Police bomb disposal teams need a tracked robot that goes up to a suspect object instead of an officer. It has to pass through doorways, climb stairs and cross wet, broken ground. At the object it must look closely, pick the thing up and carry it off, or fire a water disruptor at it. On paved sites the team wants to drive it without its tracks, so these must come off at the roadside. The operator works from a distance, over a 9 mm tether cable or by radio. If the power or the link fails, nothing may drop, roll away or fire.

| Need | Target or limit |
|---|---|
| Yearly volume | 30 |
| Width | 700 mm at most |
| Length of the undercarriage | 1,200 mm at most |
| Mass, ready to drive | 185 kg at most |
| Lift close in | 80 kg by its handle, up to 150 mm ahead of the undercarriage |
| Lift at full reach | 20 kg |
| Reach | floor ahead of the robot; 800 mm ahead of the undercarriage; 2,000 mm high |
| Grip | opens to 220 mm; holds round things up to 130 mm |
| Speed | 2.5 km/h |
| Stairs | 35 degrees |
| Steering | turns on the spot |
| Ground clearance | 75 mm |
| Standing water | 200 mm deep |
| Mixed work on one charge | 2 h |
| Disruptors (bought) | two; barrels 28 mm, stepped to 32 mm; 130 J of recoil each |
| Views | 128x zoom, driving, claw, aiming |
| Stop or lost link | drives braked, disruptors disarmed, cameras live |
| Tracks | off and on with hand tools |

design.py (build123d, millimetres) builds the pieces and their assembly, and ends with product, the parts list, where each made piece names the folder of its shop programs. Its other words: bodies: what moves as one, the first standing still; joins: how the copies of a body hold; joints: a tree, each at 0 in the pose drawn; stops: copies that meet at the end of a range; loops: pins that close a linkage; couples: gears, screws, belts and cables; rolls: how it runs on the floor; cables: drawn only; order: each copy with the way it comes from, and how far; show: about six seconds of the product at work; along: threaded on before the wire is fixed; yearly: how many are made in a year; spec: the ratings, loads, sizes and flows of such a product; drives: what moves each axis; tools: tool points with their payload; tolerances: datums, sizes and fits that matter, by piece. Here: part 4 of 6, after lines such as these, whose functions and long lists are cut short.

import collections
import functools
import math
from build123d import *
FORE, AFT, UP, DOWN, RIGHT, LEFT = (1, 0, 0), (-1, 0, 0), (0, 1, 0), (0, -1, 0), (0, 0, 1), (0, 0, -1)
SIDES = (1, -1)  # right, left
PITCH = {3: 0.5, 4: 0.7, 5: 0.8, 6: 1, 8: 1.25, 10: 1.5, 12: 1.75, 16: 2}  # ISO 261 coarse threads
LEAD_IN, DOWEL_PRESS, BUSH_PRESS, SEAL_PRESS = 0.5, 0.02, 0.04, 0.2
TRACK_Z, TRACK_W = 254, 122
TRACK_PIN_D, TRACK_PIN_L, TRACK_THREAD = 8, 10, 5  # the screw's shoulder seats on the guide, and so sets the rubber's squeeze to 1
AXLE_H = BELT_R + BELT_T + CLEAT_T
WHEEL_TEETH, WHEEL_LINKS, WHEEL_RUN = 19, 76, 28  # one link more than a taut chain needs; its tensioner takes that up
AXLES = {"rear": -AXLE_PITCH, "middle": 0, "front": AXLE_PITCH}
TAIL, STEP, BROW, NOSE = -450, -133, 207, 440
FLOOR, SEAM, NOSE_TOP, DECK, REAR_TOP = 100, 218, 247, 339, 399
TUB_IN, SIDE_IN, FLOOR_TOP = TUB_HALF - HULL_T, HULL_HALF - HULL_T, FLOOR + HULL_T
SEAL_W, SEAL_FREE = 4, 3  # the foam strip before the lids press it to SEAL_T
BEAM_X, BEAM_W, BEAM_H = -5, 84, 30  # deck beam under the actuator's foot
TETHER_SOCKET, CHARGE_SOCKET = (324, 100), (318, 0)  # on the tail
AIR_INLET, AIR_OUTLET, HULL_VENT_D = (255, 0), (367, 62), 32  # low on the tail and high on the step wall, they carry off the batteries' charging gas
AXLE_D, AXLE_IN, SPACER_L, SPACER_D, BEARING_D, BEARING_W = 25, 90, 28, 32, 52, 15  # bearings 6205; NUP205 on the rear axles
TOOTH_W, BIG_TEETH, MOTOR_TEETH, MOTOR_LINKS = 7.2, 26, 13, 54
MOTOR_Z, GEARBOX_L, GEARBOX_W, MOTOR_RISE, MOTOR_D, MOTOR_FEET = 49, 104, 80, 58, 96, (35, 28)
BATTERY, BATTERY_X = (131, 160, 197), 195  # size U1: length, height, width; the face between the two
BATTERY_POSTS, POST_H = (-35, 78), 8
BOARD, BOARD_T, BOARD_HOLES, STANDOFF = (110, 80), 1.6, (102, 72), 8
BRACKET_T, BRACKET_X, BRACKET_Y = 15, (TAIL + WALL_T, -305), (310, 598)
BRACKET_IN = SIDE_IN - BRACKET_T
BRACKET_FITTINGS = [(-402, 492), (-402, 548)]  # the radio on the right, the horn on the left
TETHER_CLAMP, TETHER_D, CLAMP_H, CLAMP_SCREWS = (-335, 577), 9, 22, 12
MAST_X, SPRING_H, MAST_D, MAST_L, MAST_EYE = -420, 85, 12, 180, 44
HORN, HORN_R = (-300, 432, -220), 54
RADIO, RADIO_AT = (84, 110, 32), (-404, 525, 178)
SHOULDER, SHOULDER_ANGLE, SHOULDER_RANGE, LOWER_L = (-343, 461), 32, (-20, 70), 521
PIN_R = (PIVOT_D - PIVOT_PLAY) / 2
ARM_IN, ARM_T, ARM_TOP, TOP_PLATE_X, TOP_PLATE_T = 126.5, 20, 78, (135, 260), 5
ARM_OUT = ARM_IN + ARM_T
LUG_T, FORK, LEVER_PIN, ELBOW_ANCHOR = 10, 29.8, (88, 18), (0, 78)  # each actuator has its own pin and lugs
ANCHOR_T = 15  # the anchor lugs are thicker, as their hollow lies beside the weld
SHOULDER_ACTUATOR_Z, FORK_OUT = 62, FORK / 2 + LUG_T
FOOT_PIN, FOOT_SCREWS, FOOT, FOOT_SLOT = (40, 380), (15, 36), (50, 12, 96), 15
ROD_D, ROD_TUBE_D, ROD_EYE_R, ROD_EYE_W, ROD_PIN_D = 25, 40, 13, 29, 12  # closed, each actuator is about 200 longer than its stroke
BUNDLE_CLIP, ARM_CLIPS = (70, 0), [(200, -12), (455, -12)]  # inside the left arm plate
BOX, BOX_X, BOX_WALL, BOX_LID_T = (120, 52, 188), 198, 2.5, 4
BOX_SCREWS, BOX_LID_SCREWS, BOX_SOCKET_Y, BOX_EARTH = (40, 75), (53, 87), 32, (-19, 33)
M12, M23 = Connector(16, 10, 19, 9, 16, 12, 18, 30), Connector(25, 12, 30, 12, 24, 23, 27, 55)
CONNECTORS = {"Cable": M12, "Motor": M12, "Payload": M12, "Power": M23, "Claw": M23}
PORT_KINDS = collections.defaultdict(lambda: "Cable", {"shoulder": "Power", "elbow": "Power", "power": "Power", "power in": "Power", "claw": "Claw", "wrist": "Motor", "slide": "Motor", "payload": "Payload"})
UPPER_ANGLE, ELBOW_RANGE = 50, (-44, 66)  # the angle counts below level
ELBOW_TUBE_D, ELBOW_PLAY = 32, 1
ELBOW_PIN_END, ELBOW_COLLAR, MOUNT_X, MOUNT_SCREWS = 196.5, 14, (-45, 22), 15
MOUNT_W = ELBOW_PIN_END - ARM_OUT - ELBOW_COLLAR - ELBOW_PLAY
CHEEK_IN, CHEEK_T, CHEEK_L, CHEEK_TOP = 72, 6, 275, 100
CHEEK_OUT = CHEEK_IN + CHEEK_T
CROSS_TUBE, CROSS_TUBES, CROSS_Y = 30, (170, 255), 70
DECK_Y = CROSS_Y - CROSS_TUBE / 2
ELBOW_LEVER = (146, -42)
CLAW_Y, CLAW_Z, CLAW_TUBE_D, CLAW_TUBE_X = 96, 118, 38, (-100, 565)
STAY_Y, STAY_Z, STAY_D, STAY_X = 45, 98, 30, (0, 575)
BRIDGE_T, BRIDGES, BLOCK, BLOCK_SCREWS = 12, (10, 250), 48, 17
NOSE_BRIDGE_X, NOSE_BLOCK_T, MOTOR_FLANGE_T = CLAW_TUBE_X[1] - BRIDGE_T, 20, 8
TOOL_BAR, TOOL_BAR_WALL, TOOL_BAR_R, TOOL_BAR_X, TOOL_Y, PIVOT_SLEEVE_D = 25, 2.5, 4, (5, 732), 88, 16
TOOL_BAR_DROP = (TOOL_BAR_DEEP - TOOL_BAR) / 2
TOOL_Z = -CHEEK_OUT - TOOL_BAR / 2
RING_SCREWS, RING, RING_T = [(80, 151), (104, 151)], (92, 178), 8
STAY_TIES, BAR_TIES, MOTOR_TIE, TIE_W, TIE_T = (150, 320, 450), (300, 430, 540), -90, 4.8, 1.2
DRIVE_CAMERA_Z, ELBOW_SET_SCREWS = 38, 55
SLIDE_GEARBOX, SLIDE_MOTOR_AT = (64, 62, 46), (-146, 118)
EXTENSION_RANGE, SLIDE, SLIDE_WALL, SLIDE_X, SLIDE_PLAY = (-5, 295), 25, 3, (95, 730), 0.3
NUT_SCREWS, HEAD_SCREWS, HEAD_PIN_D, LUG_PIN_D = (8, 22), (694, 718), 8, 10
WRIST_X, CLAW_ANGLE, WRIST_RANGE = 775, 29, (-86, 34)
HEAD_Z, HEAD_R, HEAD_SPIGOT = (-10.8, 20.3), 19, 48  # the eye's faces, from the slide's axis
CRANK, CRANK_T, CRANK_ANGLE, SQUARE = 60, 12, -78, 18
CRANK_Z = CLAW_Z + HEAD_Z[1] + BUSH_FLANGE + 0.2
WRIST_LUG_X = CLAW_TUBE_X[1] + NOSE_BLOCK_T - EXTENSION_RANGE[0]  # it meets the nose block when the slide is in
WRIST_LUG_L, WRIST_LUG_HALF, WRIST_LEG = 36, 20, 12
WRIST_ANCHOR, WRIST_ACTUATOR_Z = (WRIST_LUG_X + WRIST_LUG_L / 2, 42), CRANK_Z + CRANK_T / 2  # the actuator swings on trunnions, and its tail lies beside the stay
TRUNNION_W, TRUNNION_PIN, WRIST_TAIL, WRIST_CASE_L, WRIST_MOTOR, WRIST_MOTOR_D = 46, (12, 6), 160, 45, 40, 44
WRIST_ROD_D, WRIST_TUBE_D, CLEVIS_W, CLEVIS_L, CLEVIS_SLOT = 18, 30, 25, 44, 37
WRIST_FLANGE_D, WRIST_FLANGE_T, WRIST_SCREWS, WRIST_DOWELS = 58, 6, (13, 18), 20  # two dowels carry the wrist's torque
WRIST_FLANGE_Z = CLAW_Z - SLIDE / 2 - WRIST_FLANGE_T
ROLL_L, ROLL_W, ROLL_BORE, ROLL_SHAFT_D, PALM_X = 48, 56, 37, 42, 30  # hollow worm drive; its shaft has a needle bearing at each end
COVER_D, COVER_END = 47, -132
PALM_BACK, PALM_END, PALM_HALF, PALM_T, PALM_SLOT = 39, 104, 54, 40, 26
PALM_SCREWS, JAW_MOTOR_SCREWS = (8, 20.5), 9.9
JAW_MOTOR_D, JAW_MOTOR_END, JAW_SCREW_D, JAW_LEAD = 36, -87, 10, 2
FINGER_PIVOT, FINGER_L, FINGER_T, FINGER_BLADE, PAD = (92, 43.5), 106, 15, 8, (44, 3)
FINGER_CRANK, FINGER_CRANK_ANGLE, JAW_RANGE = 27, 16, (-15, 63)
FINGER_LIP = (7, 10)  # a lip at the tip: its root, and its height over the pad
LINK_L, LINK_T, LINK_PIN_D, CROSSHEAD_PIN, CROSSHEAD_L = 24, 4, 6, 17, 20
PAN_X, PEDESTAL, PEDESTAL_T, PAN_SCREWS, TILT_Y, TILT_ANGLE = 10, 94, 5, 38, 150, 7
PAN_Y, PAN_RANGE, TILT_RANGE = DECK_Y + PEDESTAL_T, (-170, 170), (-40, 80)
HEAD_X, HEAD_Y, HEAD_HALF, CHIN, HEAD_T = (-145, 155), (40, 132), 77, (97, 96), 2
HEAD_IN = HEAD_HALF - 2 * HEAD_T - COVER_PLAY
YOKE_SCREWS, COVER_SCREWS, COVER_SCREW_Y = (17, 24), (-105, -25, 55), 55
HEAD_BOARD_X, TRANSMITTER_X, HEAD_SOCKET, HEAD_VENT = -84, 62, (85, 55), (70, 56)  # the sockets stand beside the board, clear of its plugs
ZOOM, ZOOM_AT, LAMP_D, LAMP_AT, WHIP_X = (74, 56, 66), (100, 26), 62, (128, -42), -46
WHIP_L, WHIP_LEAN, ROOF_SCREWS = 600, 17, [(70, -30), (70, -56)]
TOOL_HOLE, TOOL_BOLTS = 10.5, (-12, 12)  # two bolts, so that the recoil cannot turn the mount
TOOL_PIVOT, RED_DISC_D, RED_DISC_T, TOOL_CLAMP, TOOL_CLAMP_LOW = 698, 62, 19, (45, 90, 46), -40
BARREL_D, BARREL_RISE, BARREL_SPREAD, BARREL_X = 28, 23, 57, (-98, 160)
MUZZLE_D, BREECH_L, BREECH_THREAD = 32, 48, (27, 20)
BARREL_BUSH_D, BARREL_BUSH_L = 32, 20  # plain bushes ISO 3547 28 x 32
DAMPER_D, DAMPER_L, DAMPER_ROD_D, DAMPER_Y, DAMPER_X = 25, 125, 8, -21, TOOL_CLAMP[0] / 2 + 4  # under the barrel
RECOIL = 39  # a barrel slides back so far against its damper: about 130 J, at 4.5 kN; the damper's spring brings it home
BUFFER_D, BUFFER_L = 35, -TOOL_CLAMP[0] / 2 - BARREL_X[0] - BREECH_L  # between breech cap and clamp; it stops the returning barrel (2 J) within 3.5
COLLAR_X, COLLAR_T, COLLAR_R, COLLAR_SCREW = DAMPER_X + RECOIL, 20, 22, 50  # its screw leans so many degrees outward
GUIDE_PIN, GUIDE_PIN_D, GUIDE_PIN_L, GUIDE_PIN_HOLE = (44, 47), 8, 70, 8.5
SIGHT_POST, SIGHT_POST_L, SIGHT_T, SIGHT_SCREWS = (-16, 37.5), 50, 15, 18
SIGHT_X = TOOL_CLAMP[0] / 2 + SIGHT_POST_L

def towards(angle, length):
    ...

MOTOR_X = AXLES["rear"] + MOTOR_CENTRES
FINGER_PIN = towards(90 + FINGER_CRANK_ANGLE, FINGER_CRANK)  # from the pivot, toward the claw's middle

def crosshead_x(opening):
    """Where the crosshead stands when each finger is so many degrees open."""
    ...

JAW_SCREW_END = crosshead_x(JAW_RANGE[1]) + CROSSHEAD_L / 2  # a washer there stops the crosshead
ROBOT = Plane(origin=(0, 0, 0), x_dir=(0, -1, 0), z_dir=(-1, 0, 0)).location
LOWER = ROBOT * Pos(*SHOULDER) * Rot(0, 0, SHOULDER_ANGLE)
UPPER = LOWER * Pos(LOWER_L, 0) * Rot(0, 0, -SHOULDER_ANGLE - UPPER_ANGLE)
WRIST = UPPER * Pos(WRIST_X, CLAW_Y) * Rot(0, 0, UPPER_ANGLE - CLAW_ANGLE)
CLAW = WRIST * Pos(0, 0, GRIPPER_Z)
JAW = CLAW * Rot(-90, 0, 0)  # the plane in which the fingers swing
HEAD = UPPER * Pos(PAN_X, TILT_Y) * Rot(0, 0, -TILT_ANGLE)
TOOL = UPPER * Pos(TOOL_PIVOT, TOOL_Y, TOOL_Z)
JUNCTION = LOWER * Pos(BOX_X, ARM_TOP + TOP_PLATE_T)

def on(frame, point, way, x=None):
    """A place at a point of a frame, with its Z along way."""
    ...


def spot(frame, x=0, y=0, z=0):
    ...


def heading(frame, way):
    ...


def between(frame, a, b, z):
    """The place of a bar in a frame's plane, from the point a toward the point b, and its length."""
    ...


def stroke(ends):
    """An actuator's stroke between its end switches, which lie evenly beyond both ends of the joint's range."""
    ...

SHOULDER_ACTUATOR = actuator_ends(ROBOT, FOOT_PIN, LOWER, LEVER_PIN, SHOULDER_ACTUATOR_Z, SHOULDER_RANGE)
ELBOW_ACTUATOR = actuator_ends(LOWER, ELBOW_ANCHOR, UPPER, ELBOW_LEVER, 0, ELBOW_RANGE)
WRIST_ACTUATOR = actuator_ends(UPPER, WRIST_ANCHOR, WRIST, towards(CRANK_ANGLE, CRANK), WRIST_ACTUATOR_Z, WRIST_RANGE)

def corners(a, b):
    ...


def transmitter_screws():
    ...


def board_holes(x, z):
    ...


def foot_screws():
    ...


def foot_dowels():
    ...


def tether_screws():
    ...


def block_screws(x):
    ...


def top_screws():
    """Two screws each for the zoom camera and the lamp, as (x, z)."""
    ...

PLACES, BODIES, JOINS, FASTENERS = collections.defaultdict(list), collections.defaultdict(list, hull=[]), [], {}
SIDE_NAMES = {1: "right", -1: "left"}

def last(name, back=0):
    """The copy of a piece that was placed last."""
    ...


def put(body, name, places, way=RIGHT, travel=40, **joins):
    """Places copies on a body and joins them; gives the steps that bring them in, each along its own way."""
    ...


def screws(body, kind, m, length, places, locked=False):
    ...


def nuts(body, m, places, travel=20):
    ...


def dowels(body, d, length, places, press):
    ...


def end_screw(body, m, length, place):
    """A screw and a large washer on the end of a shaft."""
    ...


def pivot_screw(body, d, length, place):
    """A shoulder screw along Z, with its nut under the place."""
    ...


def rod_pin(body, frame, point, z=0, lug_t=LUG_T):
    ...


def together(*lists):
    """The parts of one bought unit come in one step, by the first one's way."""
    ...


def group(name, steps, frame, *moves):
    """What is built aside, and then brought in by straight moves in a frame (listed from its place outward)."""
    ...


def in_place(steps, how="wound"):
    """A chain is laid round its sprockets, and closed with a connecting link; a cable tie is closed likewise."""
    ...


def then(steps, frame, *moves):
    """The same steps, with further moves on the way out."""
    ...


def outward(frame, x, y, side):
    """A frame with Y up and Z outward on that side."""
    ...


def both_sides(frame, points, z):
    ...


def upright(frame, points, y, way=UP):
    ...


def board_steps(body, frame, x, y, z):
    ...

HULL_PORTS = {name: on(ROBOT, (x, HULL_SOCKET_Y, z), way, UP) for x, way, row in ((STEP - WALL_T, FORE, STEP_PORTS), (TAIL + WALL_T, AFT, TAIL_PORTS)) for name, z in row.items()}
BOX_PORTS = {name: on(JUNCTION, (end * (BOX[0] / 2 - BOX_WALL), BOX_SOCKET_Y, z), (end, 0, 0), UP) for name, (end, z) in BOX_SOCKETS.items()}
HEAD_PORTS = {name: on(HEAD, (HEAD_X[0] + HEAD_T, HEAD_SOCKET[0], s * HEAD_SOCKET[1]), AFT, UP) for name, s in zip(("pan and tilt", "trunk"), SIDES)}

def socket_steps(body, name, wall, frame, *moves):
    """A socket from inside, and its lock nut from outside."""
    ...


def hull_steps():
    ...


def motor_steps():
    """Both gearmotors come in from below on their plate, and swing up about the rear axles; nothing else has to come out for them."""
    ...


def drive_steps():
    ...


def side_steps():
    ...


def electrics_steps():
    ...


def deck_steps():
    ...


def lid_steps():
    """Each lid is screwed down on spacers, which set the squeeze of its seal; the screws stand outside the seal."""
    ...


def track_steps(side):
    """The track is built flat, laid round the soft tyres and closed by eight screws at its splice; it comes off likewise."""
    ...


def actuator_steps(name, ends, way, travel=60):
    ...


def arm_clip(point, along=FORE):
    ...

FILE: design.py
def lower_arm_steps():
    body, plates = "lower arm", ["Arm plate-1", "Arm plate-2"]
    arm = put(body, "Torque tube", LOWER)
    for name, middle, t in (("Anchor lug", 0, ANCHOR_T), ("Lever lug", SHOULDER_ACTUATOR_Z, LUG_T)):
        for z in (middle - FORK / 2 - t, middle + FORK / 2):
            arm += put(body, name, LOWER * Pos(0, 0, z), RIGHT if z > 0 else LEFT, 120, weld=["Torque tube-1"])
    for z, way in ((ARM_IN, RIGHT), (-ARM_OUT, LEFT)):
        arm += put(body, "Arm plate", LOWER * Pos(0, 0, z), way, weld=["Torque tube-1"])
    arm += put(body, "Top plate", LOWER * Pos(0, ARM_TOP), UP, weld=plates)
    for s, plate in zip(SIDES, plates):
        arm += put(body, "Long bush", [on(LOWER, (0, 0, s * ARM_OUT), (0, 0, s)), on(LOWER, (LOWER_L, 0, s * ARM_IN), (0, 0, -s))], travel=22, press=[plate])
    clips = [arm_clip(BUNDLE_CLIP, UP)] + [arm_clip(point) for point in ARM_CLIPS]
    arm += put(body, "Bundle clip", clips[0]) + put(body, "Cable clip", clips[1:]) + screws(body, "Button screw", 5, 12, [place * Pos(0, 0, 2) for place in clips])
    arm += put(body, "Enclosure", JUNCTION, UP) + screws(body, "Button screw", 5, 8, upright(JUNCTION, corners(*BOX_SCREWS), BOX_WALL))
    for name in BOX_PORTS:
        arm += socket_steps(body, name, BOX_WALL, JUNCTION, (0, 40, 0))
    arm += screws(body, "Button screw", 4, 6, JUNCTION * Pos(*BOX_EARTH, BOX[2] / 2))
    arm += put(body, "Node board", on(JUNCTION, (0, BOX_WALL + 5, 0), UP, RIGHT), travel=50)
    arm += screws(body, "Button screw", 3, 6, upright(JUNCTION, corners(BOARD_HOLES[1] / 2, BOARD_HOLES[0] / 2), BOX_WALL + 5 + BOARD_T))
    arm += put(body, "Enclosure lid", JUNCTION * Pos(0, BOX[1]), UP) + screws(body, "Button screw", 4, 12, upright(JUNCTION, corners(*BOX_LID_SCREWS), BOX[1] + BOX_LID_T))
    foot = put("hull", "Actuator foot", ROBOT * Pos(BEAM_X, DECK, SHOULDER_ACTUATOR_Z)) + dowels("hull", 8, 20, upright(ROBOT, foot_dowels(), DECK + FOOT[1] - 20), ["Actuator foot-1"])
    steps = group("foot", foot, ROBOT, (0, 40, 0)) + screws("hull", "Cap screw", 10, 25, upright(ROBOT, foot_screws(), DECK + FOOT[1]))
    steps += actuator_steps("Shoulder", SHOULDER_ACTUATOR, DOWN) + rod_pin("hull", ROBOT, FOOT_PIN, SHOULDER_ACTUATOR_Z)
    steps += group("lower arm", arm, ROBOT, (0, 200, 0)) + put("hull", "Shoulder pin", ROBOT * Pos(*SHOULDER), travel=330)
    for place in both_sides(ROBOT, [SHOULDER], SIDE_IN):
        steps += end_screw("hull", 10, 20, place)
    steps += rod_pin(body, LOWER, LEVER_PIN, SHOULDER_ACTUATOR_Z)
    return steps + then(actuator_steps("Elbow", ELBOW_ACTUATOR, UP, 15), ELBOW_ACTUATOR[0], (60, 0, 0)) + rod_pin(body, LOWER, ELBOW_ANCHOR, lug_t=ANCHOR_T)


def along_arm(x, y=CLAW_Y, z=CLAW_Z, way=FORE):
    return on(UPPER, (x, y, z), way, RIGHT)


def upper_arm_steps():
    body, lugs, cheeks = "upper arm", ["Elbow lug-1", "Elbow lug-2"], ["Cheek-1", "Cheek-2"]
    arm = put(body, "Elbow tube", UPPER)
    for z, way in ((FORK / 2, RIGHT), (-FORK / 2 - LUG_T, LEFT)):
        arm += put(body, "Elbow lug", UPPER * Pos(0, 0, z), way, 120, weld=["Elbow tube-1"])
    for z, way in ((CHEEK_IN, RIGHT), (-CHEEK_OUT, LEFT)):
        arm += put(body, "Cheek", UPPER * Pos(0, 0, z), way, 60, weld=["Elbow tube-1"])
    for x, others in zip(CROSS_TUBES, (cheeks + lugs, cheeks)):
        arm += put(body, "Cross tube", UPPER * Pos(x, CROSS_Y) * Rot(0, 90, 0), UP, 50, weld=others)
    arm += put(body, "Pedestal", UPPER * Pos(PAN_X, DECK_Y), UP, 50, weld=lugs)
    arm += put(body, "Bridge", [UPPER * Pos(x, 0) for x in BRIDGES], UP, weld=cheeks[:1])
    arm += put(body, "Claw tube", along_arm(0), LEFT, 570, weld=["Bridge-1", "Bridge-2"]) + put(body, "Stay", along_arm(0, STAY_Y, STAY_Z), travel=300, weld=["Bridge-1", "Bridge-2"])
    arm += put(body, "Nose bridge", UPPER * Pos(NOSE_BRIDGE_X, 0), FORE, weld=["Claw tube-1", "Stay-1"])
    arm += put(body, "Motor flange", UPPER * Pos(CLAW_TUBE_X[0], 0), AFT, weld=["Claw tube-1"])
    arm += put(body, "Tool bar", UPPER * Pos(0, TOOL_Y, TOOL_Z), LEFT, weld=cheeks[1:]) + put(body, "Pivot sleeve", [TOOL * Pos(x, 0) for x in TOOL_BOLTS], LEFT, 30, weld=["Tool bar-1"])
    arm += put(body, "Bar plug", [along_arm(x, TOOL_Y - TOOL_BAR_DROP, TOOL_Z, way) for x, way in zip(TOOL_BAR_X, (AFT, FORE))], travel=15, press=["Tool bar-1"])
    arm += put(body, "Stay plug", [along_arm(x, STAY_Y, STAY_Z, way) for x, way in zip(STAY_X, (AFT, FORE))], travel=15, press=["Stay-1"])
    arm += put(body, "Barrel clamp", UPPER * Pos(NOSE_BRIDGE_X - RING_T, 0), AFT)
    arm += screws(body, "Cap screw", 5, 20, [along_arm(NOSE_BRIDGE_X - RING_T, *p, AFT) for p in RING_SCREWS])
    arm += put(body, "Clamping lever", on(UPPER, (NOSE_BRIDGE_X - RING_T / 2, RING[0] + 20, RING[1]), UP, AFT), travel=18)
    arm += put(body, "Drive camera", UPPER * Pos(CROSS_TUBES[1], DECK_Y, DRIVE_CAMERA_Z), DOWN)
    arm += screws(body, "Button screw", 6, 40, upright(UPPER, [(CROSS_TUBES[1], DRIVE_CAMERA_Z)], DECK_Y + CROSS_TUBE))
    steps = group("upper arm", arm + slide_steps() + claw_steps(), UPPER, (0, 90, 0)) + put(body, "Elbow pin", UPPER, travel=360)
    steps += screws(body, "Set screw", 6, 6, [on(UPPER, (-PIN_R - 6, 0, s * ELBOW_SET_SCREWS), AFT) for s in SIDES])
    steps += put(body, "Elbow collar", UPPER * Pos(0, 0, ARM_OUT + ELBOW_PLAY), travel=52)
    steps += put(body, "Camera mount", UPPER * Pos(0, 0, ELBOW_PIN_END - MOUNT_W))
    steps += end_screw(body, 10, 20, on(UPPER, (0, 0, ELBOW_PIN_END), RIGHT)) + end_screw(body, 10, 20, on(UPPER, (0, 0, -ARM_OUT - ELBOW_PLAY), LEFT))
    camera = UPPER * Pos(MOUNT_X[1], 0, ELBOW_PIN_END - MOUNT_W / 2)
    steps += screws(body, "Set screw", 8, 10, on(camera, (-MOUNT_X[1], PIN_R + 10, 0), UP))
    steps += put(body, "Elbow camera", camera, FORE) + screws(body, "Cap screw", 4, 12, [on(camera, (4, s * MOUNT_SCREWS, 0), FORE) for s in SIDES])
    return steps + rod_pin(body, UPPER, ELBOW_LEVER)


def slide_steps():
    back, tube = CLAW_TUBE_X[0], UPPER * Pos(0, CLAW_Y, CLAW_Z)
    unit = together(put("upper arm", "Slide gearbox", tube * Pos(back, 0)), put("upper arm", "Slide motor", on(UPPER, (*SLIDE_MOTOR_AT, CLAW_Z - SLIDE_GEARBOX[2] / 2), LEFT)),
                    put("lead screw", "Lead screw", along_arm(back)), put("slide", "Lead nut", along_arm(SLIDE_X[0])))
    unit += put("slide", "Slide tube", tube, FORE, 340) + screws("slide", "Button screw", 4, 6, both_sides(tube, [(SLIDE_X[0] + x, 0) for x in NUT_SCREWS], SLIDE / 2))
    steps = group("slide", unit, UPPER, (-840, 0, 0))
    steps += screws("upper arm", "Cap screw", 5, 70, [along_arm(*p, AFT) for p in block_screws(back - SLIDE_GEARBOX[0])])
    steps += put("upper arm", "Nose block", along_arm(CLAW_TUBE_X[1]), travel=170)
    steps += screws("upper arm", "Cap screw", 5, 25, [along_arm(*p) for p in block_screws(CLAW_TUBE_X[1] + NOSE_BLOCK_T - 6)], locked=True)
    steps += put("slide", "Wrist lug", tube * Pos(WRIST_LUG_X, 0), FORE, 150) + pivot_screw("slide", LUG_PIN_D, 2 * WRIST_LUG_HALF, on(tube, (WRIST_ANCHOR[0], 0, WRIST_LUG_HALF), LEFT))
    steps += put("slide", "Wrist head", tube * Pos(WRIST_X, 0), FORE, 50)
    for place in upright(tube, [(x, 0) for x in HEAD_SCREWS], -SLIDE / 2):
        steps += pivot_screw("slide", HEAD_PIN_D, SLIDE, place)
    return steps + put("slide", "Short bush", [on(tube, (WRIST_X, 0, z), way) for z, way in zip(HEAD_Z, (LEFT, RIGHT))], travel=12, press=["Wrist head-1"])


def finger_frames(side):
    """A finger's frame, and its link's from the crosshead."""
    half = JAW * Rot(90 - 90 * side, 0, 0)
    finger = half * Pos(FINGER_PIVOT[0], -FINGER_PIVOT[1])
    return finger, between(half, half * Pos(crosshead_x(0), -CROSSHEAD_PIN), finger * Pos(*FINGER_PIN), 0)[0]


def claw_steps():
    claw = together(put("wrist", "Roll drive", CLAW), put("claw", "Roll output", CLAW))
    palm = put("claw", "Palm", JAW) + together(put("claw", "Jaw motor", JAW, AFT, 70), put("jaw screw", "Jaw screw", JAW))
    palm += screws("claw", "Cap screw", 3, 14, [on(JAW, (PALM_BACK, *p), FORE) for p in corners(JAW_MOTOR_SCREWS, JAW_MOTOR_SCREWS)])
    claw += group("palm", palm, CLAW, (130, 0, 0)) + screws("claw", "Cap screw", 4, 14, [on(CLAW, (PALM_BACK, *p), FORE) for p in corners(*PALM_SCREWS)])
    jaws = put("crosshead", "Crosshead", JAW * Pos(crosshead_x(0), 0))
    for s in SIDES:
        (finger, link), name = finger_frames(s), SIDE_NAMES[s]
        jaws += put(f"{name} link", "Jaw link", link * Pos(0, 0, -FINGER_T / 2 - 0.1 - LINK_T), LEFT) + put(f"{name} finger", "Finger", finger)
        jaws += put(f"{name} link", "Jaw link", link * Pos(0, 0, FINGER_T / 2 + 0.1))
        jaws += dowels(f"{name} link", LINK_PIN_D, 24, [link * Pos(x, 0, -12) for x in (0, LINK_L)], [last("Jaw link"), last("Jaw link", 1)])
        jaws += put(f"{name} finger", "Finger pad", on(finger, (FINGER_L - FINGER_LIP[0] - 2 - PAD[0] / 2, FINGER_BLADE / 2, 0), UP, FORE), travel=10, glue=[last("Finger")])
    claw += group("jaws", jaws, CLAW, (70, 0, 0)) + end_screw("jaw screw", 5, 10, on(JAW, (JAW_SCREW_END, 0, 0), FORE))
    for s in SIDES:
        finger = finger_frames(s)[0]
        claw += put("claw", "Finger spacer", [on(finger, (0, 0, k * (FINGER_T / 2 + 0.1)), (0, 0, k), FORE) for k in SIDES], FORE, 25)
        claw += dowels("claw", 8, PALM_T, finger * Pos(0, 0, -PALM_T / 2), ["Palm-1"])
    claw += put("claw", "Slip ring driver", on(CLAW, (JAW_MOTOR_END, 0, 0), AFT, RIGHT), travel=12, glue=["Jaw motor-1"])
    claw += put("wrist", "Motor cover", on(CLAW, (-ROLL_L / 2, 0, 0), AFT, RIGHT), travel=80)
    claw += screws("wrist", "Button screw", 3, 5, both_sides(CLAW, [(-ROLL_L / 2 - 5, 0)], COVER_D / 2))
    end = on(CLAW, (COVER_END, 0, 0), AFT)  # the slip ring is bedded in silicone, which is cut to take the cover off
    claw += together(put("wrist", "Slip ring", end, travel=45, glue=["Motor cover-1"]), put("claw", "Slip ring rotor", end, glue=["Slip ring driver-1"]))
    face = WRIST * Pos(0, 0, WRIST_FLANGE_Z + WRIST_FLANGE_T)
    # The dowels are pressed into the bare shaft from the flange's face, until they meet the anvil that carries its back
    shaft = put("wrist", "Wrist shaft", WRIST) + dowels("wrist", 8, 14, [on(face, (0, s * WRIST_DOWELS, 0), LEFT) for s in SIDES], ["Wrist shaft-1"])
    claw += group("wrist shaft", shaft, WRIST, (0, 0, 40)) + screws("wrist", "Countersunk screw", 5, 14, [face * Pos(*p) for p in corners(*WRIST_SCREWS)])
    steps = group("claw", claw, WRIST, (0, 0, -48)) + put("wrist", "Crank", WRIST * Pos(0, 0, CRANK_Z), travel=14) + end_screw("wrist", 8, 16, WRIST * Pos(0, 0, CRANK_Z + CRANK_T))
    place, length = WRIST_ACTUATOR[:2]
    steps += together(actuator_steps("Wrist", WRIST_ACTUATOR, DOWN), put("wrist actuator", "Wrist actuator tube", on(place, (0, 0, 0), FORE)))
    steps += put("slide", "Pivot screw", both_sides(place, [(0, 0)], TRUNNION_W / 2 + 0.2), travel=35)
    return steps + pivot_screw("wrist rod", ROD_PIN_D, CLEVIS_W, place * Pos(length, 0, -CLEVIS_W / 2))


def camera_steps():
    (floor, top), body = HEAD_Y, "camera head"
    steps = together(put("upper arm", "Pan base", UPPER * Pos(PAN_X, PAN_Y), UP), put("pan body", "Pan body", UPPER * Pos(PAN_X, TILT_Y)), put(body, "Tilt yoke", HEAD))
    steps += screws("upper arm", "Button screw", 5, 10, upright(UPPER * Pos(PAN_X, 0), corners(PAN_SCREWS, PAN_SCREWS), PAN_Y + 5))
    tray = put(body, "Camera tray", HEAD)
    for z, way in ((HEAD_IN, RIGHT), (-HEAD_IN - HEAD_T, LEFT)):
        tray += put(body, "Tray side", HEAD * Pos(0, 0, z), way, weld=["Camera tray-1"])
    for k, s in enumerate(SIDES, 1):
        tray += put(body, "Clinch nut", [on(HEAD, (x, COVER_SCREW_Y, s * HEAD_IN), (0, 0, -s)) for x in COVER_SCREWS], travel=5, press=[f"Tray side-{k}"])
    for name, points in (("Clinch nut", transmitter_screws()), ("Clinch nut M3", board_holes(HEAD_BOARD_X, 0))):
        tray += put(body, name, upright(HEAD, points, floor, DOWN), travel=5, press=["Camera tray-1"])
    tray += board_steps(body, HEAD, HEAD_BOARD_X, floor + HEAD_T, 0) + put(body, "Video transmitter", HEAD * Pos(TRANSMITTER_X, floor + HEAD_T) * Rot(0, 90, 0), UP)
    tray += screws(body, "Button screw", 4, 8, upright(HEAD, transmitter_screws(), floor + HEAD_T + 3))
    tray += put(body, "Vent", upright(HEAD, [HEAD_VENT], floor, DOWN), travel=10) + put(body, "Vent nut", upright(HEAD, [HEAD_VENT], floor + HEAD_T), travel=90)
    for name in HEAD_PORTS:
        tray += socket_steps(body, name, HEAD_T, HEAD, (0, 60, 0))
    steps += group("camera tray", tray, HEAD, (0, 40, 0)) + screws(body, "Button screw", 5, 8, upright(HEAD, corners(*YOKE_SCREWS), floor + HEAD_T))
    zoom, lamp = [HEAD * Pos(x, top, z) for x, z in (ZOOM_AT, LAMP_AT)]
    front = on(zoom, (ZOOM[0] / 2, ZOOM[1] / 2, 0), FORE)
    cover = put(body, "Camera cover", HEAD) + put(body, "Camera seal", HEAD * Pos(0, top - HEAD_T - SEAL_FREE), DOWN, 100, glue=["Camera cover-1"])
    cover += put(body, "Clinch nut", upright(HEAD, ROOF_SCREWS, top - HEAD_T, DOWN), travel=5, press=["Camera cover-1"]) + screws(body, "Button screw", 4, 6, upright(HEAD, ROOF_SCREWS, top))
    cover += together(put(body, "Zoom camera", zoom, UP), put(body, "Zoom ring", front), put(body, "Zoom glass", front * Pos(0, 0, 10)))
    cover += together(put(body, "Lamp", lamp, UP), put(body, "Lamp glass", on(lamp, (26, LAMP_D / 2 + 2, 0), FORE)))
    cover += screws(body, "Button screw", 5, 10, upright(HEAD, top_screws(), top - HEAD_T, DOWN))
    cover += put(body, "Whip", on(HEAD, (WHIP_X, top, 0), UP, LEFT), travel=12) + nuts(body, 6, upright(HEAD, [(WHIP_X, 0)], top - HEAD_T, DOWN))
    steps += group("camera cover", cover, HEAD, (0, 100, 0))
    return steps + screws(body, "Button screw", 4, 8, both_sides(HEAD, [(x, COVER_SCREW_Y) for x in COVER_SCREWS], HEAD_HALF))


def tool_steps():
    body, inner, barrel = "upper arm", TOOL_BAR / 2 + RED_DISC_T, BARREL_D / 2 - 0.03
    frames, outer = [outward(TOOL, 0, 0, s) for s in SIDES], inner + TOOL_CLAMP[2]
    half = TOOL_CLAMP[0] / 2
    steps = put(body, "Red disc", [frame * Pos(0, 0, TOOL_BAR / 2) for frame in frames], UP, 60)
    for (s, side), frame in zip(SIDE_NAMES.items(), frames):
        damper = on(TOOL, (DAMPER_X, DAMPER_Y, s * BARREL_SPREAD), FORE, UP)
        clamp = put(body, "Tool clamp", frame * Pos(0, 0, inner))
        clamp += put(body, "Barrel bush", [on(TOOL, (k * (half - LEAD_IN - BARREL_BUSH_L), BARREL_RISE, s * BARREL_SPREAD), (k, 0, 0)) for k in SIDES], travel=25, press=[last("Tool clamp")])
        clamp += together(put(body, "Recoil damper", damper, LEFT, 95), put(f"{side} barrel", "Damper rod", damper))
        clamp += put(body, "Damper nut", on(TOOL, (-half, DAMPER_Y, s * BARREL_SPREAD), AFT, UP), travel=80)
        steps += group(f"{side} tool clamp", clamp, frame, (0, 0, 40))
    steps += screws(body, "Cap screw", 10, 170, [on(TOOL, (x, 0, -outer), LEFT) for x in TOOL_BOLTS]) + nuts(body, 10, [on(TOOL, (x, 0, outer), RIGHT, UP) for x in TOOL_BOLTS], 17)
    for s, side in SIDE_NAMES.items():
        moving, place = f"{side} barrel", on(TOOL, (0, BARREL_RISE, s * BARREL_SPREAD), FORE)
        collar = outward(TOOL, COLLAR_X + COLLAR_T / 2, BARREL_RISE, s) * Pos(0, 0, BARREL_SPREAD)
        unit = put(moving, "Disruptor", place) + put(moving, "Recoil collar", collar, (-s, 0, 0), 160)
        unit += screws(moving, "Button screw", 6, 10, on(collar, (0, *towards(COLLAR_SCREW, barrel + 10)), (0, *towards(COLLAR_SCREW, 1))))
        steps += group(f"{side} disruptor", unit, TOOL, (100, 0, 0))
        steps += put(moving, "Recoil buffer", place * Pos(0, 0, -half - BUFFER_L), LEFT, 50, press=[last("Disruptor")]) + put(moving, "Breech cap", place, LEFT, 22)
        steps += put(body, "Guide pin", on(TOOL, (half, GUIDE_PIN[0], s * GUIDE_PIN[1]), FORE), travel=80)
        steps += screws(moving, "Cap screw", 4, 30, on(TOOL, (COLLAR_X + COLLAR_T, DAMPER_Y, s * BARREL_SPREAD), FORE), locked=True)
    bar, posts = TOOL * Pos(SIGHT_X, BARREL_RISE), [on(TOOL, (TOOL_CLAMP[0] / 2, SIGHT_POST[0], s * SIGHT_POST[1]), FORE) for s in SIDES]
    sight = put(body, "Sight bar", bar) + put(body, "Sight", bar * Pos(SIGHT_T, 0), FORE) + screws(body, "Cap screw", 5, 25, [on(bar, (0, 0, s * SIGHT_SCREWS), AFT) for s in SIDES])
    steps += put(body, "Sight post", posts, travel=12) + group("sight", sight, TOOL, (100, 0, 0))
    return steps + screws(body, "Cap screw", 6, 25, [place * Pos(0, 0, SIGHT_POST_L + SIGHT_T) for place in posts])


def fittings_steps():
    steps = put("hull", "Radio", ROBOT * Pos(*RADIO_AT), travel=20) + screws("hull", "Cap screw", 5, 35, [ROBOT * Pos(*p, RADIO_AT[2] + 8) for p in BRACKET_FITTINGS])
    steps += put("hull", "Horn", on(ROBOT, HORN, FORE, LEFT), UP, 200) + screws("hull", "Button screw", 5, 16, [on(ROBOT, (*p, -SIDE_IN - 3), LEFT) for p in BRACKET_FITTINGS])
    mast = on(ROBOT, (MAST_X, BRACKET_Y[1], BRACKET_IN + BRACKET_T / 2), UP, FORE)
    steps += put("hull", "Spring base", mast, travel=16) + put("hull", "Mast", mast * Pos(0, 0, SPRING_H), travel=16) + put("hull", "Mast eye", mast * Pos(0, 0, SPRING_H + MAST_L))
    steps += screws("hull", "Button screw", 5, 12, mast * Pos(0, 0, SPRING_H + MAST_L + 3))
    steps += put("hull", "Grommet", mast * Pos(-MAST_EYE, 0, SPRING_H + MAST_L), travel=8, snap=["Mast eye-1"])
    steps += put("hull", "Tether clamp", ROBOT * Pos(*TETHER_CLAMP, SIDE_IN)) + screws("hull", "Cap screw", 6, 35, [ROBOT * Pos(*p, SIDE_IN + CLAMP_H) for p in tether_screws()])
    return steps + put("hull", "Tether plug", on(ROBOT, (TAIL, *TETHER_SOCKET), AFT), travel=20)


def harness_steps():
    steps = []
    for body, ports in (("hull", HULL_PORTS), ("lower arm", BOX_PORTS), ("camera head", HEAD_PORTS)):
        for name, place in ports.items():
            plug_on = put(body, f"{PORT_KINDS[name]} plug", place * Pos(0, 0, CONNECTORS[PORT_KINDS[name]].out), travel=12)
            steps += then(plug_on, ROBOT, (70, 0, 0), (0, 0, -340)) if name == "video" else plug_on
    ties = put("upper arm", "Stay tie", [UPPER * Pos(x, STAY_Y, STAY_Z) * Rot(0, 180, 0) for x in STAY_TIES], tie=["Stay-1"])
    ties += put("upper arm", "Bar tie", [UPPER * Pos(x, TOOL_Y, TOOL_Z) for x in BAR_TIES], tie=["Tool bar-1"])
    ties += put("wrist actuator", "Motor tie", WRIST_ACTUATOR[0] * Pos(MOTOR_TIE, -WRIST_MOTOR) * Rot(0, 180, 0), tie=["Wrist actuator-1"])
    return steps + in_place(ties, "tied")


ORDER = (hull_steps() + drive_steps() + side_steps() + electrics_steps() + deck_steps() + motor_steps() + lid_steps() + track_steps(1) + track_steps(-1) + lower_arm_steps() + upper_arm_steps()
         + camera_steps() + tool_steps() + fittings_steps() + harness_steps())


# What each piece is

SHEET, PLATE, HARD_PLATE = "aluminium 5052-H32", "aluminium 6061-T6", "aluminium 7075-T6"
STRONG, SHAFT, STAINLESS = "structural steel S355", "steel C45", "stainless steel 304"
TOUGH = "alloy steel 42CrMo4"  # bought quenched and tempered, yield 650 MPa or more
GREY, BLACK, RED, WHITE = "#c9cfd0 paint", "#15191c paint", "#c8141e paint", "#eceeea paint"
MADE = [
    (SHEET, GREY, ["Hull tub", "Hull side", "Nose plate", "Tail plate", "Step wall", "Rear ledge", "Deck lid", "Front lid", "Rear lid", "Motor plate"]),
    (PLATE, GREY, ["Deck beam", "Lid ledge", "Shelf ledge"]),
    (SHEET, WHITE, ["Camera tray", "Tray side", "Camera cover"]),
    (SHEET, "aluminium", ["Shelf", "Battery tray", "Battery strap"]),
    (PLATE, BLACK, ["Shoulder bracket", "Rail post", "Rail arm", "Rail", "Torque tube", "Lever lug", "Anchor lug", "Arm plate", "Top plate", "Axle housing", "Elbow collar", "Camera mount", "Tool clamp", "Sight bar"]),
    (HARD_PLATE, BLACK, ["Actuator foot", "Wrist lug", "Palm", "Recoil collar"]),
    (PLATE, RED, ["Red disc"]),
    (PLATE, "aluminium", ["Mast", "Barrel clamp", "Track guide"]),
    (SHAFT, "blackened steel", ["Shoulder pin", "Elbow pin"]),
    (TOUGH, "blackened steel", ["Axle", "Slide tube", "Wrist head", "Wrist shaft", "Crank"]),
    (TOUGH, "nickel", ["Finger"]),
    (HARD_PLATE, "aluminium", ["Hub", "Axle spacer", "Keyed spacer", "Tensioner stud"]),
    (STRONG, BLACK, ["Elbow tube", "Elbow lug", "Cheek", "Cross tube", "Pedestal", "Bridge", "Nose bridge", "Motor flange", "Claw tube", "Stay", "Tool bar", "Pivot sleeve"]),
    (STRONG, "blackened steel", ["Jaw link"]),
    (STAINLESS, "stainless steel", ["Mast eye"]),
    ("stainless spring steel 301", "stainless steel", ["Track splice"]),
    ("card", "dark grey plastic", ["Axle gasket", "Tensioner gasket", "Motor gasket"]),  # gasket sheet of aramid fibre bound with NBR
    ("phosphor bronze", "bronze", ["Crosshead"]),
    ("acetal (POM)", "black plastic", ["Tensioner", "Nose block", "Finger spacer"]),
    ("PA12", "black plastic", ["Motor cover", "Slip ring driver"]),
    ("rubber NR", "black rubber", ["Track belt", "Cleat", "Finger pad"]),  # the belt has two plies of fabric
    ("FR4", "green", ["Node board"]),
]


def threads(m, points, way, depth, male=False, pitch=None):
    points = [(*p, 0)[:3] for p in points]
    return [{"male": male, "d": m, "pitch": pitch or PITCH[m], "from": list(p), "to": [a + b * depth for a, b in zip(p, way)]} for p in points]


def stud(m, length, pitch=None):
    return threads(m, [(0, 0)], LEFT, length, True, pitch)


def nut_thread(m, length, pitch=None):
    return threads(m, [(0, 0)], RIGHT, length, False, pitch)


def unit(label, **parts):
    """A bought unit; each part as (material, finish, grams) or (material, finish, grams, threads)."""
    return {name.replace("_", " "): {"bought": label, **dict(zip(("material", "finish", "grams", "threads"), part))} for name, part in parts.items()}


def connector(kind, contacts):
    """A socket and its plug."""
    size = CONNECTORS[kind]
    small = size == M12
    socket_threads = threads(size.thread, [(0, 0)], RIGHT, size.neck, True, 1.5) + threads(size.coupling, [(0, 0, size.out)], LEFT, 9, not small, 1)
    return {**unit(f"circular socket M{size.coupling} with leads, {contacts}, rear mounting M{size.thread} x 1.5 with flat and O-ring, IP67", **{f"{kind} socket": ("brass", "nickel", 18 if small else 60, socket_threads)}),
            **unit(f"circular cable plug M{size.coupling} with cord grip, {contacts}, IP67", **{f"{kind} plug": (*(NYLON if small else ("zinc", "nickel")), 16 if small else 110, threads(size.coupling, [(0, 0)], LEFT, 8, small, 1))})}


STEEL, ALLOY, NYLON = ("steel", "steel"), ("aluminium", BLACK), ("PA6", "black plastic")
BOUGHT = {
    "Bearing outer ring": {"bought": "BEARING 6205"}, "Bearing inner ring": {"bought": "BEARING 6205"},
    "Clinch nut": {"bought": "CLINCH M4"}, "Clinch nut M3": {"bought": "CLINCH M3"}, "Clinch nut M6": {"bought": "CLINCH M6"},
    **unit("cylindrical roller bearing NUP205, 25 x 52 x 15, static rating 27 kN, greased", Roller_bearing_outer_ring=(*STEEL, 95), Roller_bearing_inner_ring=(*STEEL, 45)),
    **unit("large washer ISO7093 M10, 30 x 2.5, zinc steel", Large_washer_M10=("steel", "zinc steel", 12)),
    **unit("large washer ISO7093 M8, 24 x 2, zinc steel", Large_washer_M8=("steel", "zinc steel", 6)),
    **unit("large washer ISO7093 M5, 15 x 1.2, zinc steel", Large_washer_M5=("steel", "zinc steel", 1.5)),
    **unit("low-head shoulder screw 8 x 10, M6 x 5, head 13 x 3, A2, with thread lock patch", Track_screw=("stainless steel", "stainless steel", 7, stud(6, TRACK_THREAD))),
    **unit("shoulder screw 12 x 60, M10, ISO 7379, 12.9", Shoulder_screw_12x60=("steel", "blackened steel", 77, stud(10, 16))),
    **unit("shoulder screw 12 x 50, M10, ISO 7379, 12.9", Shoulder_screw_12x50=("steel", "blackened steel", 68, stud(10, 16))),
    **unit("shoulder screw 12 x 25, M10, ISO 7379, 12.9", Shoulder_screw_12x25=("steel", "blackened steel", 46, stud(10, 16))),
    **unit("shoulder screw 10 x 40, M8, ISO 7379, 12.9", Shoulder_screw_10x40=("steel", "blackened steel", 39, stud(8, 13))),
    **unit("shoulder screw 8 x 25, M6, ISO 7379, 12.9", Shoulder_screw_8x25=("steel", "blackened steel", 17, stud(6, 11))),
    **unit("shoulder screw 8 x 70, M6, ISO 7379, A2, with thread lock patch", Guide_pin=("stainless steel", "stainless steel", 35, stud(6, 11))),
    **unit("dog-point set screw ISO 4028 M16 x 20, 45H, with thread lock patch", Pivot_screw=("steel", "blackened steel", 22, threads(16, [(0, 0)], RIGHT, WRIST_LEG, True))),
    **unit("flange lock nut DIN 6926 M16, 8", Hub_nut=("steel", "zinc steel", 50, nut_thread(16, 19.1))),
    **unit("parallel key DIN 6885 A 8 x 7 x 50", Long_key=(*STEEL, 21)),
    **unit("parallel key DIN 6885 A 8 x 7 x 25", Short_key=(*STEEL, 10)),
    **unit("bore circlip DIN 472 52 x 2, groove 55 x 2.15", Circlip=("spring steel", "blackened steel", 9)),
    **unit("rotary shaft seal 32 x 52 x 7, type A, nbr", Shaft_seal=("rubber NBR", "black rubber", 16)),
    **unit("flanged bush ISO 3547 20 x 23 x 21.5, bronze with PTFE", Long_bush=("bronze", "bronze", 21)),
    **unit("flanged bush ISO 3547 25 x 28 x 11.5, bronze with PTFE", Short_bush=("bronze", "bronze", 16)),
    **unit("plain bush ISO 3547 28 x 32 x 20, bronze with PTFE", Barrel_bush=("bronze", "bronze", 29)),
    **unit("sprocket 08B-1, 19 teeth, hub 50 x 28, bore 25, keyway 8", Wheel_sprocket=(*STEEL, 450)),
    **unit("sprocket 08B-1, 26 teeth, bore 25, keyway 8", Big_sprocket=(*STEEL, 670)),
    **unit("sprocket 08B-1, 13 teeth, bore 20, keyway 6", Motor_sprocket=(*STEEL, 210)),
    **unit(f"roller chain 08B-1, simplex, {MOTOR_LINKS} pitches", Motor_chain=(*STEEL, 475)),
    **unit(f"roller chain 08B-1, simplex, {WHEEL_LINKS} pitches", Wheel_chain=(*STEEL, 665)),
    **unit("pneumatic wheel 12 x 4.00-6, chevron tread, steel rim with four holes, 150 kg", Rim=("steel", WHITE, 1200), Tyre=("rubber", "black rubber", 1350), Tyre_valve=("rubber", "black rubber", 8)),
    **unit("right-angle DC gear motor 24 V 500 W, suppressed, 3000 rpm, gearbox 30:1, 40 N m, with spring brake 3 N m and encoder",
           Gearmotor=(*ALLOY, 6300, threads(8, [(a, FLOOR - AXLE_H, b) for a, b in corners(*MOTOR_FEET)], UP, 18)),
           Gearmotor_shaft=(*STEEL, 260, threads(8, [(0, 0, AXLE_IN + SPACER_L - 0.5)], LEFT, 20))),
    **unit(f"electric linear actuator 24 V 12 A, 16000 N, 8 mm/s, stroke {stroke(SHOULDER_ACTUATOR)}, ball screw with spring brake, end switches and potentiometer, with lead",
           Shoulder_actuator=(*ALLOY, 3700), Shoulder_rod=("stainless steel", "chrome", 600)),
    **unit(f"electric linear actuator 24 V 12 A, 16000 N, 8 mm/s, stroke {stroke(ELBOW_ACTUATOR)}, ball screw with spring brake, end switches and potentiometer, with lead",
           Elbow_actuator=("aluminium", "aluminium", 4000), Elbow_rod=("stainless steel", "chrome", 900)),
    **unit(f"electric linear actuator 24 V 4.5 A, 6500 N, 7 mm/s, stroke {stroke(WRIST_ACTUATOR)}, trunnion mount, ball screw with self-locking load brake, end switches and potentiometer, with lead",
           Wrist_actuator=(*ALLOY, 1250), Wrist_actuator_tube=("stainless steel", "chrome", 110), Wrist_rod=("stainless steel", "chrome", 340)),

    **unit("lead screw drive Tr12 x 3 with pancake DC motor 24 V 80 W, 3000 rpm, worm gearbox 10:1 and multi-turn potentiometer, 1600 N, self-locking",
           Slide_gearbox=("aluminium", "aluminium", 480), Slide_motor=("steel", "brass", 520), Lead_screw=(*STEEL, 420),
           Lead_nut=("bronze", "bronze", 230, [t for s in SIDES for t in threads(4, [(s * (SLIDE / 2 - SLIDE_WALL), 0, z) for z in NUT_SCREWS], (-s, 0, 0), 3.4)])),
    **unit("hollow rotary drive, DC motor 24 V 30 W, worm gearbox 500:1, 20 N m, self-locking, two needle bearings for a tilting moment of 250 N m, absolute angle sensor",
           Roll_drive=(*ALLOY, 620, threads(5, [(*p, ROLL_W / 2) for p in corners(*WRIST_SCREWS)], LEFT, 9.5) + [t for s in SIDES for t in threads(3, [(-ROLL_L / 2 - 5, 0, s * (COVER_D / 2 - 2.6))], (0, 0, -s), 2.4)]),
           Roll_output=("steel", "blackened steel", 160, threads(4, [(PALM_X, *p) for p in corners(*PALM_SCREWS)], AFT, 5.8))),
    **unit("planetary DC gear motor 24 V 40 W, 71:1, 3 N m, with multi-turn potentiometer and lead screw Tr10 x 2",
           Jaw_motor=("steel", "steel", 520, threads(3, [(PALM_X, *p) for p in corners(JAW_MOTOR_SCREWS, JAW_MOTOR_SCREWS)], AFT, 7)),
           Jaw_screw=(*STEEL, 50, threads(JAW_SCREW_D, [(PALM_BACK, 0, 0)], FORE, JAW_SCREW_END - PALM_BACK, True, JAW_LEAD) + threads(5, [(JAW_SCREW_END, 0, 0)], AFT, 12))),
    **unit("capsule slip ring, 6 ways, 4 A", Slip_ring=(*NYLON, 14), Slip_ring_rotor=(*NYLON, 4)),
    **unit("pan and tilt unit, two DC motors 24 V 10 W, worm gearbox, 5 N m, self-locking, with absolute angle sensors, end switches, slip ring and hollow tilt axle",
           Pan_base=(*ALLOY, 420), Pan_body=(*ALLOY, 680), Tilt_yoke=(*ALLOY, 150, threads(5, [(a, HEAD_Y[0], b) for a, b in corners(*YOKE_SCREWS)], DOWN, 8))),
    **unit("sealed lead-acid battery 12 V 35 Ah, size U1", Battery=("lead", "dark grey plastic", 10800, threads(6, [(BATTERY_POSTS[0], BATTERY[1] + POST_H, s * BATTERY_POSTS[1]) for s in SIDES], DOWN, 12))),
    **unit("brushed motor driver 24 V 60 A with enable input, brake output and encoder input, RS-485", Track_driver=("aluminium", "aluminium", 330)),
    **unit("two-channel brushed motor driver 24 V 2 x 20 A with enable input, two brake outputs, potentiometer inputs and current limits programmed by position, RS-485", Actuator_driver=("aluminium", "aluminium", 220)),
    **unit("DC-DC converter 24 V to 12 V, 8 A", Converter=("aluminium", "aluminium", 200)),
    **unit("four-way video multiplexer with twisted-pair line driver, chosen over RS-485, 12 V 2 W", Video_switch=(*NYLON, 80)),
    **unit("video transmitter 12 V 3 W", Video_transmitter=("aluminium", "aluminium", 110)),
    **unit("main contactor, coil 24 V 4 W, 150 A, with auxiliary contact", Contactor=(*NYLON, 380)),
    **unit("battery-post fuse 100 A", Main_fuse=(*NYLON, 45)),
    **unit("panel fuse block with sealed cover, IP67: banks of five, two and two blade fuses to 60 A, a separate fused charging way with its diode, and negative bus", Fuse_block=(*NYLON, 260)),
    **unit("two-channel isolated payload relay 24 V with key input, RS-485", Payload_switch=(*NYLON, 90)),
    **unit("key switch 22 mm, two poles, key free only when off", Arming_key=(*NYLON, 70, stud(22, 13, 1))),
    **unit("emergency stop button 22 mm, 40 mm head, twist release, 2 NC", Stop_button=("PA6", "#c8141e plastic", 60, stud(22, 13, 1))),
    **unit("battery isolator switch 24 V 100 A, removable key, two M8 studs, flange 70 x 52 with gasket, IP67", Isolator=(*NYLON, 150)),
    **unit("panel nut M22 x 1", Panel_nut_M22=(*NYLON, 3, nut_thread(22, 5, 1))),
    **unit("gland nut M16 x 1.5", Gland_nut=("brass", "nickel", 4, nut_thread(16, 4, 1.5))),
    **unit("gland nut M25 x 1.5", Gland_nut_M25=("brass", "nickel", 10, nut_thread(25, 4, 1.5))),
    **unit("gland nut M12 x 1.5", Vent_nut=(*NYLON, 0.5, nut_thread(12, 4, 1.5))),
    **unit("circular panel socket M20, 8 ways, keyed, IP67", Panel_socket=("brass", "nickel", 35, stud(20, 8, 1.5) + threads(16, [(0, 0, 18)], LEFT, 12, pitch=1))),
    **unit("circular plug, 8 ways, keyed, screw coupling, IP67", Tether_plug=("brass", "nickel", 55, threads(16, [(0, 0, 18)], LEFT, 11, True, 1))),
    **unit("circular panel socket M24, 2 ways, 20 A, keyed, IP67", Charging_socket=("brass", "nickel", 50, stud(24, 8, 1.5) + threads(20, [(0, 0, 18)], LEFT, 12, pitch=1))),
    **unit("screw cap M20 x 1 for the charging socket, IP67", Socket_cap=(*NYLON, 8, threads(20, [(0, 0, 18)], LEFT, 8, True, 1))),
    **connector("Cable", "A-coded, 12 ways, 1.5 A"),
    **connector("Motor", "L-coded, 5 ways, 16 A"),
    **connector("Payload", "T-coded, 4 ways, 12 A"),
    **connector("Power", "4 x 30 A and 4 x 9 A, keyed for its place"),
    **connector("Claw", "12 ways, 8 A"),
    **unit("screw plug DIN 908 M12 x 1.5 with captive NBR ring, aluminium", Drain_plug=("aluminium", "aluminium", 5, stud(12, 12, 1.5))),
    **unit("membrane vent M12 x 1.5", Vent=(*NYLON, 4, stud(12, 7, 1.5))),
    **unit("labyrinth vent M32 x 1.5, 5 cm2 free, IP55", Hull_vent=(*NYLON, 14, stud(HULL_VENT_D, 8, 1.5))),
    **unit("hexagon standoff M3 x 8, male and female", Standoff=("brass", "brass", 2, stud(3, 6) + threads(3, [(0, 0, STANDOFF)], LEFT, 6))),
    **unit("hexagon standoff M6 x 50, male and female", Sight_post=("steel", "blackened steel", 33, stud(6, 10) + threads(6, [(0, 0, SIGHT_POST_L)], LEFT, 12))),
    **unit("self-adhesive EPDM foam strip 4 x 3, 1.2 m", Rear_seal=("foam", "black rubber", 2)),
    **unit("self-adhesive EPDM foam strip 4 x 3, 0.9 m", Deck_seal=("foam", "black rubber", 2)),
    **unit("self-adhesive EPDM foam strip 4 x 3, 1.5 m", Front_seal=("foam", "black rubber", 3)),
    **unit("self-adhesive EPDM foam strip 4 x 3, 0.88 m", Camera_seal=("foam", "black rubber", 2)),
    **unit("aluminium spacer M4 x 2, plain, outside 8", Lid_spacer=("aluminium", "aluminium", 0.2)),
    **unit("self-adhesive EPDM foam strip 40 x 6", Battery_pad=("foam", "black rubber", 8)),
    **unit("ribbed tube plug, round 20", Rail_plug=("LDPE", "black plastic", 2)),
    **unit("ribbed tube plug, round 30", Stay_plug=("LDPE", "black plastic", 4)),
    **unit("ribbed tube plug, rectangular 50 x 25", Bar_plug=("LDPE", "black plastic", 8)),
    **unit("rubber grommet, bore 6, hole 11, panel 3", Grommet=("rubber", "black rubber", 0.8)),
    **unit("rubber grommet, bore 25, hole 30, panel 4", Shelf_grommet=("rubber", "black rubber", 3)),
    **unit("P-clip 5, rubber lined", Cable_clip=("steel", "zinc steel", 4)),
    **unit("P-clip 20, rubber lined", Bundle_clip=("steel", "zinc steel", 10)),
    **unit("cable tie 4.8 x 160", Stay_tie=(*NYLON, 1)),
    **unit("cable tie 4.8 x 190", Bar_tie=(*NYLON, 1)),
    **unit("cable tie 4.8 x 200", Motor_tie=(*NYLON, 1)),
    **unit("two-part cable clamp for 9 mm, ribbed, with cover plate, holds 1 kN", Tether_clamp=(*NYLON, 40)),
    **unit("lashing ring 40 with saddle, 4 kN", Lashing_ring=("steel", "zinc steel", 50)),
    **unit("clamping lever 45, M5 x 16", Clamping_lever=("zinc", "chrome", 30, stud(5, 16))),
    **unit("die-cast enclosure 120 x 188 x 56 with lid and gasket, IP66",
           Enclosure=("aluminium", GREY, 400, threads(4, [(a, BOX[1], b) for a, b in corners(*BOX_LID_SCREWS)], DOWN, 12) + threads(3, [(a, BOX_WALL + 5, b) for a, b in corners(BOARD_HOLES[1] / 2, BOARD_HOLES[0] / 2)], DOWN, 6.8)
                      + threads(4, [(*BOX_EARTH, BOX[2] / 2)], LEFT, 7.5))),
    **unit("lid for the die-cast enclosure, with gasket", Enclosure_lid=("aluminium", GREY, 200)),
    **unit("horn loudspeaker 108 mm with amplifier, 24 V 10 W, on its strap", Horn=("ABS", "#22282a plastic", 520)),
    **unit("radio modem 12 V 5 W, two aerial inputs, RS-485, IP66", Radio=("aluminium", WHITE, 450)),
    **unit("mast spring M8", Spring_base=("stainless steel", "stainless steel", 160, stud(8, 14) + threads(8, [(0, 0, SPRING_H)], RIGHT, 14, True))),
    **unit("whip aerial 600 on a knuckle, M6 stud", Whip=("stainless steel", "stainless steel", 45, stud(6, 10))),
    **unit("stub aerial 110, M6 stud", Stub_aerial=(*NYLON, 25, stud(6, 10))),
    **unit("zoom camera 128 x, infrared, zoom and focus over RS-485, 12 V 5 W, IP66", Zoom_camera=(*ALLOY, 420, threads(5, [(x - ZOOM_AT[0], 0, 0) for x, _ in top_screws()[:2]], UP, 10)), Zoom_ring=("aluminium", "aluminium", 35), Zoom_glass=("glass", "clear", 10)),
    **unit("spot lamp 24 V 10 W, IP66", Lamp=(*ALLOY, 170, threads(5, [(x - LAMP_AT[0], 0, 0) for x, _ in top_screws()[2:]], UP, 9)), Lamp_glass=("glass", "clear", 17)),
    **unit("claw camera, infrared, 12 V 2 W, IP66", Elbow_camera=("aluminium", "#ddd3ae paint", 110)),
    **unit("drive camera, infrared, 12 V 2 W, IP66", Drive_camera=(*ALLOY, 90, threads(6, [(0, 0)], DOWN, 12))),
    **unit("aiming camera, 12 V 3 W, with laser sight on its own 24 V input, IP66", Sight=(*ALLOY, 170, threads(5, [(0, 0, s * SIGHT_SCREWS) for s in SIDES], FORE, 12))),
    **unit("water disruptor, bought payload", Disruptor=("steel", "blackened steel", 1000, threads(BREECH_THREAD[0], [(0, 0, BARREL_X[0] + BREECH_L)], LEFT, BREECH_THREAD[1], True, 1.5))),
    **unit("screw cap of the bought payload", Breech_cap=("steel", "blackened steel", 350, threads(BREECH_THREAD[0], [(0, 0, BARREL_X[0] + BREECH_L)], LEFT, BREECH_THREAD[1] + 1, pitch=1.5))),
    **unit("hollow buffer 35 x 27.5 x 27.5, polyurethane 90 Shore A", Recoil_buffer=("rubber", "black rubber", 12)),
    **unit("hydraulic shock absorber M25 x 1.5, stroke 40, 200 J a stroke, orifices for 14 m/s, return spring 25 to 50 N",
           Recoil_damper=("steel", "blackened steel", 310, stud(DAMPER_D, DAMPER_L, 1.5)), Damper_rod=("stainless steel", "chrome", 30, threads(4, [(0, 0, RECOIL)], LEFT, 12))),
    **unit("lock nut M25 x 1.5, 30 across, 8 high", Damper_nut=("steel", "blackened steel", 19, nut_thread(DAMPER_D, 8, 1.5))),
}


# Joints, drives and cables


def hinge(name, fixed, moves, frame, way=RIGHT, limits=None, **more):
    return {"name": name, "type": "hinge", "on": fixed, "moves": moves, "at": spot(frame), "axis": heading(frame, way), **({"range": list(limits)} if limits else {}), **more}


def slide(name, fixed, moves, frame, limits, **more):
    return {**hinge(name, fixed, moves, frame, FORE, [round(v, 2) for v in limits], **more), "type": "slide"}


def pin(a, b, frame):
    return {"between": [a, b], "at": spot(frame), "axis": heading(frame, RIGHT)}


def drive(joint, fixed, moving, rated, peak, speed):
    return {"joint": joint, "by": [fixed, moving], "rated": rated, "peak": peak, "speed": speed, "brake": True}


def jack(joint, ends, turns, newtons, amps, limit, speed):
    """A rod actuator's torque on the least lever of its joint's range, at its rated current and at its driver's limit; and the joint's mean speed.

    On a longer lever the driver lowers that limit in proportion, so that the peak torque is the same all through the range."""
    torque, name = newtons * ends[4] / 1000, joint.capitalize()
    return drive(joint, f"{name} actuator-1", f"{name} rod-1", round(torque), round(torque * limit / amps), round(speed * (turns[1] - turns[0]) / (ends[3] - ends[2]), 1))


def held(name, body):
    """The copy of a piece that a body carries."""
    return next(copy for copy in BODIES[body] if copy.rsplit("-", 1)[0] == name)


GRIP_RANGE = [round(crosshead_x(a) - crosshead_x(0), 2) for a in JAW_RANGE]
JOINTS, LOOPS, COUPLES, DRIVES, WHEELS = [], [], [], [], []
for k, (s, side) in enumerate(SIDE_NAMES.items(), 1):
    rear, middle, front, motor = [f"{side} {name} wheel" for name in AXLES] + [f"{side} motor shaft"]
    for name, x in zip((rear, middle, front, motor), (*AXLES.values(), MOTOR_X)):
        JOINTS.append(hinge(name, "hull", name, ROBOT * Pos(x, AXLE_H, s * TRACK_Z), LEFT))
    inner, outer = [copy for copy in BODIES[middle] if copy.startswith("Wheel sprocket")][::-1]
    COUPLES += [{"follows": motor, "drive": rear, "between": [held("Motor sprocket", motor), held("Big sprocket", rear)], "belt": f"Motor chain-{k}"},
                {"follows": middle, "drive": rear, "between": [outer, held("Wheel sprocket", rear)], "belt": f"Wheel chain-{k}"},
                {"follows": front, "drive": middle, "between": [held("Wheel sprocket", front), inner], "belt": f"Wheel chain-{k + 2}"}]
    DRIVES.append(drive(rear, f"Gearmotor-{k}", f"Gearmotor shaft-{k}", 75, 150, 300))
    WHEELS += [[wheel, held("Tyre", wheel)] for wheel in (rear, middle, front)]

JOINTS += [
    hinge("shoulder", "hull", "lower arm", LOWER, RIGHT, SHOULDER_RANGE),
    hinge("elbow", "lower arm", "upper arm", UPPER, RIGHT, ELBOW_RANGE),
    slide("extension", "upper arm", "slide", UPPER * Pos(CLAW_TUBE_X[1], CLAW_Y, CLAW_Z), EXTENSION_RANGE),
    hinge("lead screw", "upper arm", "lead screw", along_arm(CLAW_TUBE_X[0])),
    hinge("wrist", "slide", "wrist", WRIST * Pos(0, 0, CLAW_Z), RIGHT, WRIST_RANGE),
    hinge("claw roll", "wrist", "claw", CLAW, FORE),
    slide("grip", "claw", "crosshead", JAW * Pos(crosshead_x(0), 0), GRIP_RANGE),
    hinge("jaw screw", "claw", "jaw screw", JAW * Pos(PALM_X, 0), FORE),
    hinge("pan", "upper arm", "pan body", UPPER * Pos(PAN_X, PAN_Y), UP, PAN_RANGE),
    hinge("tilt", "pan body", "camera head", HEAD, RIGHT, TILT_RANGE),
]
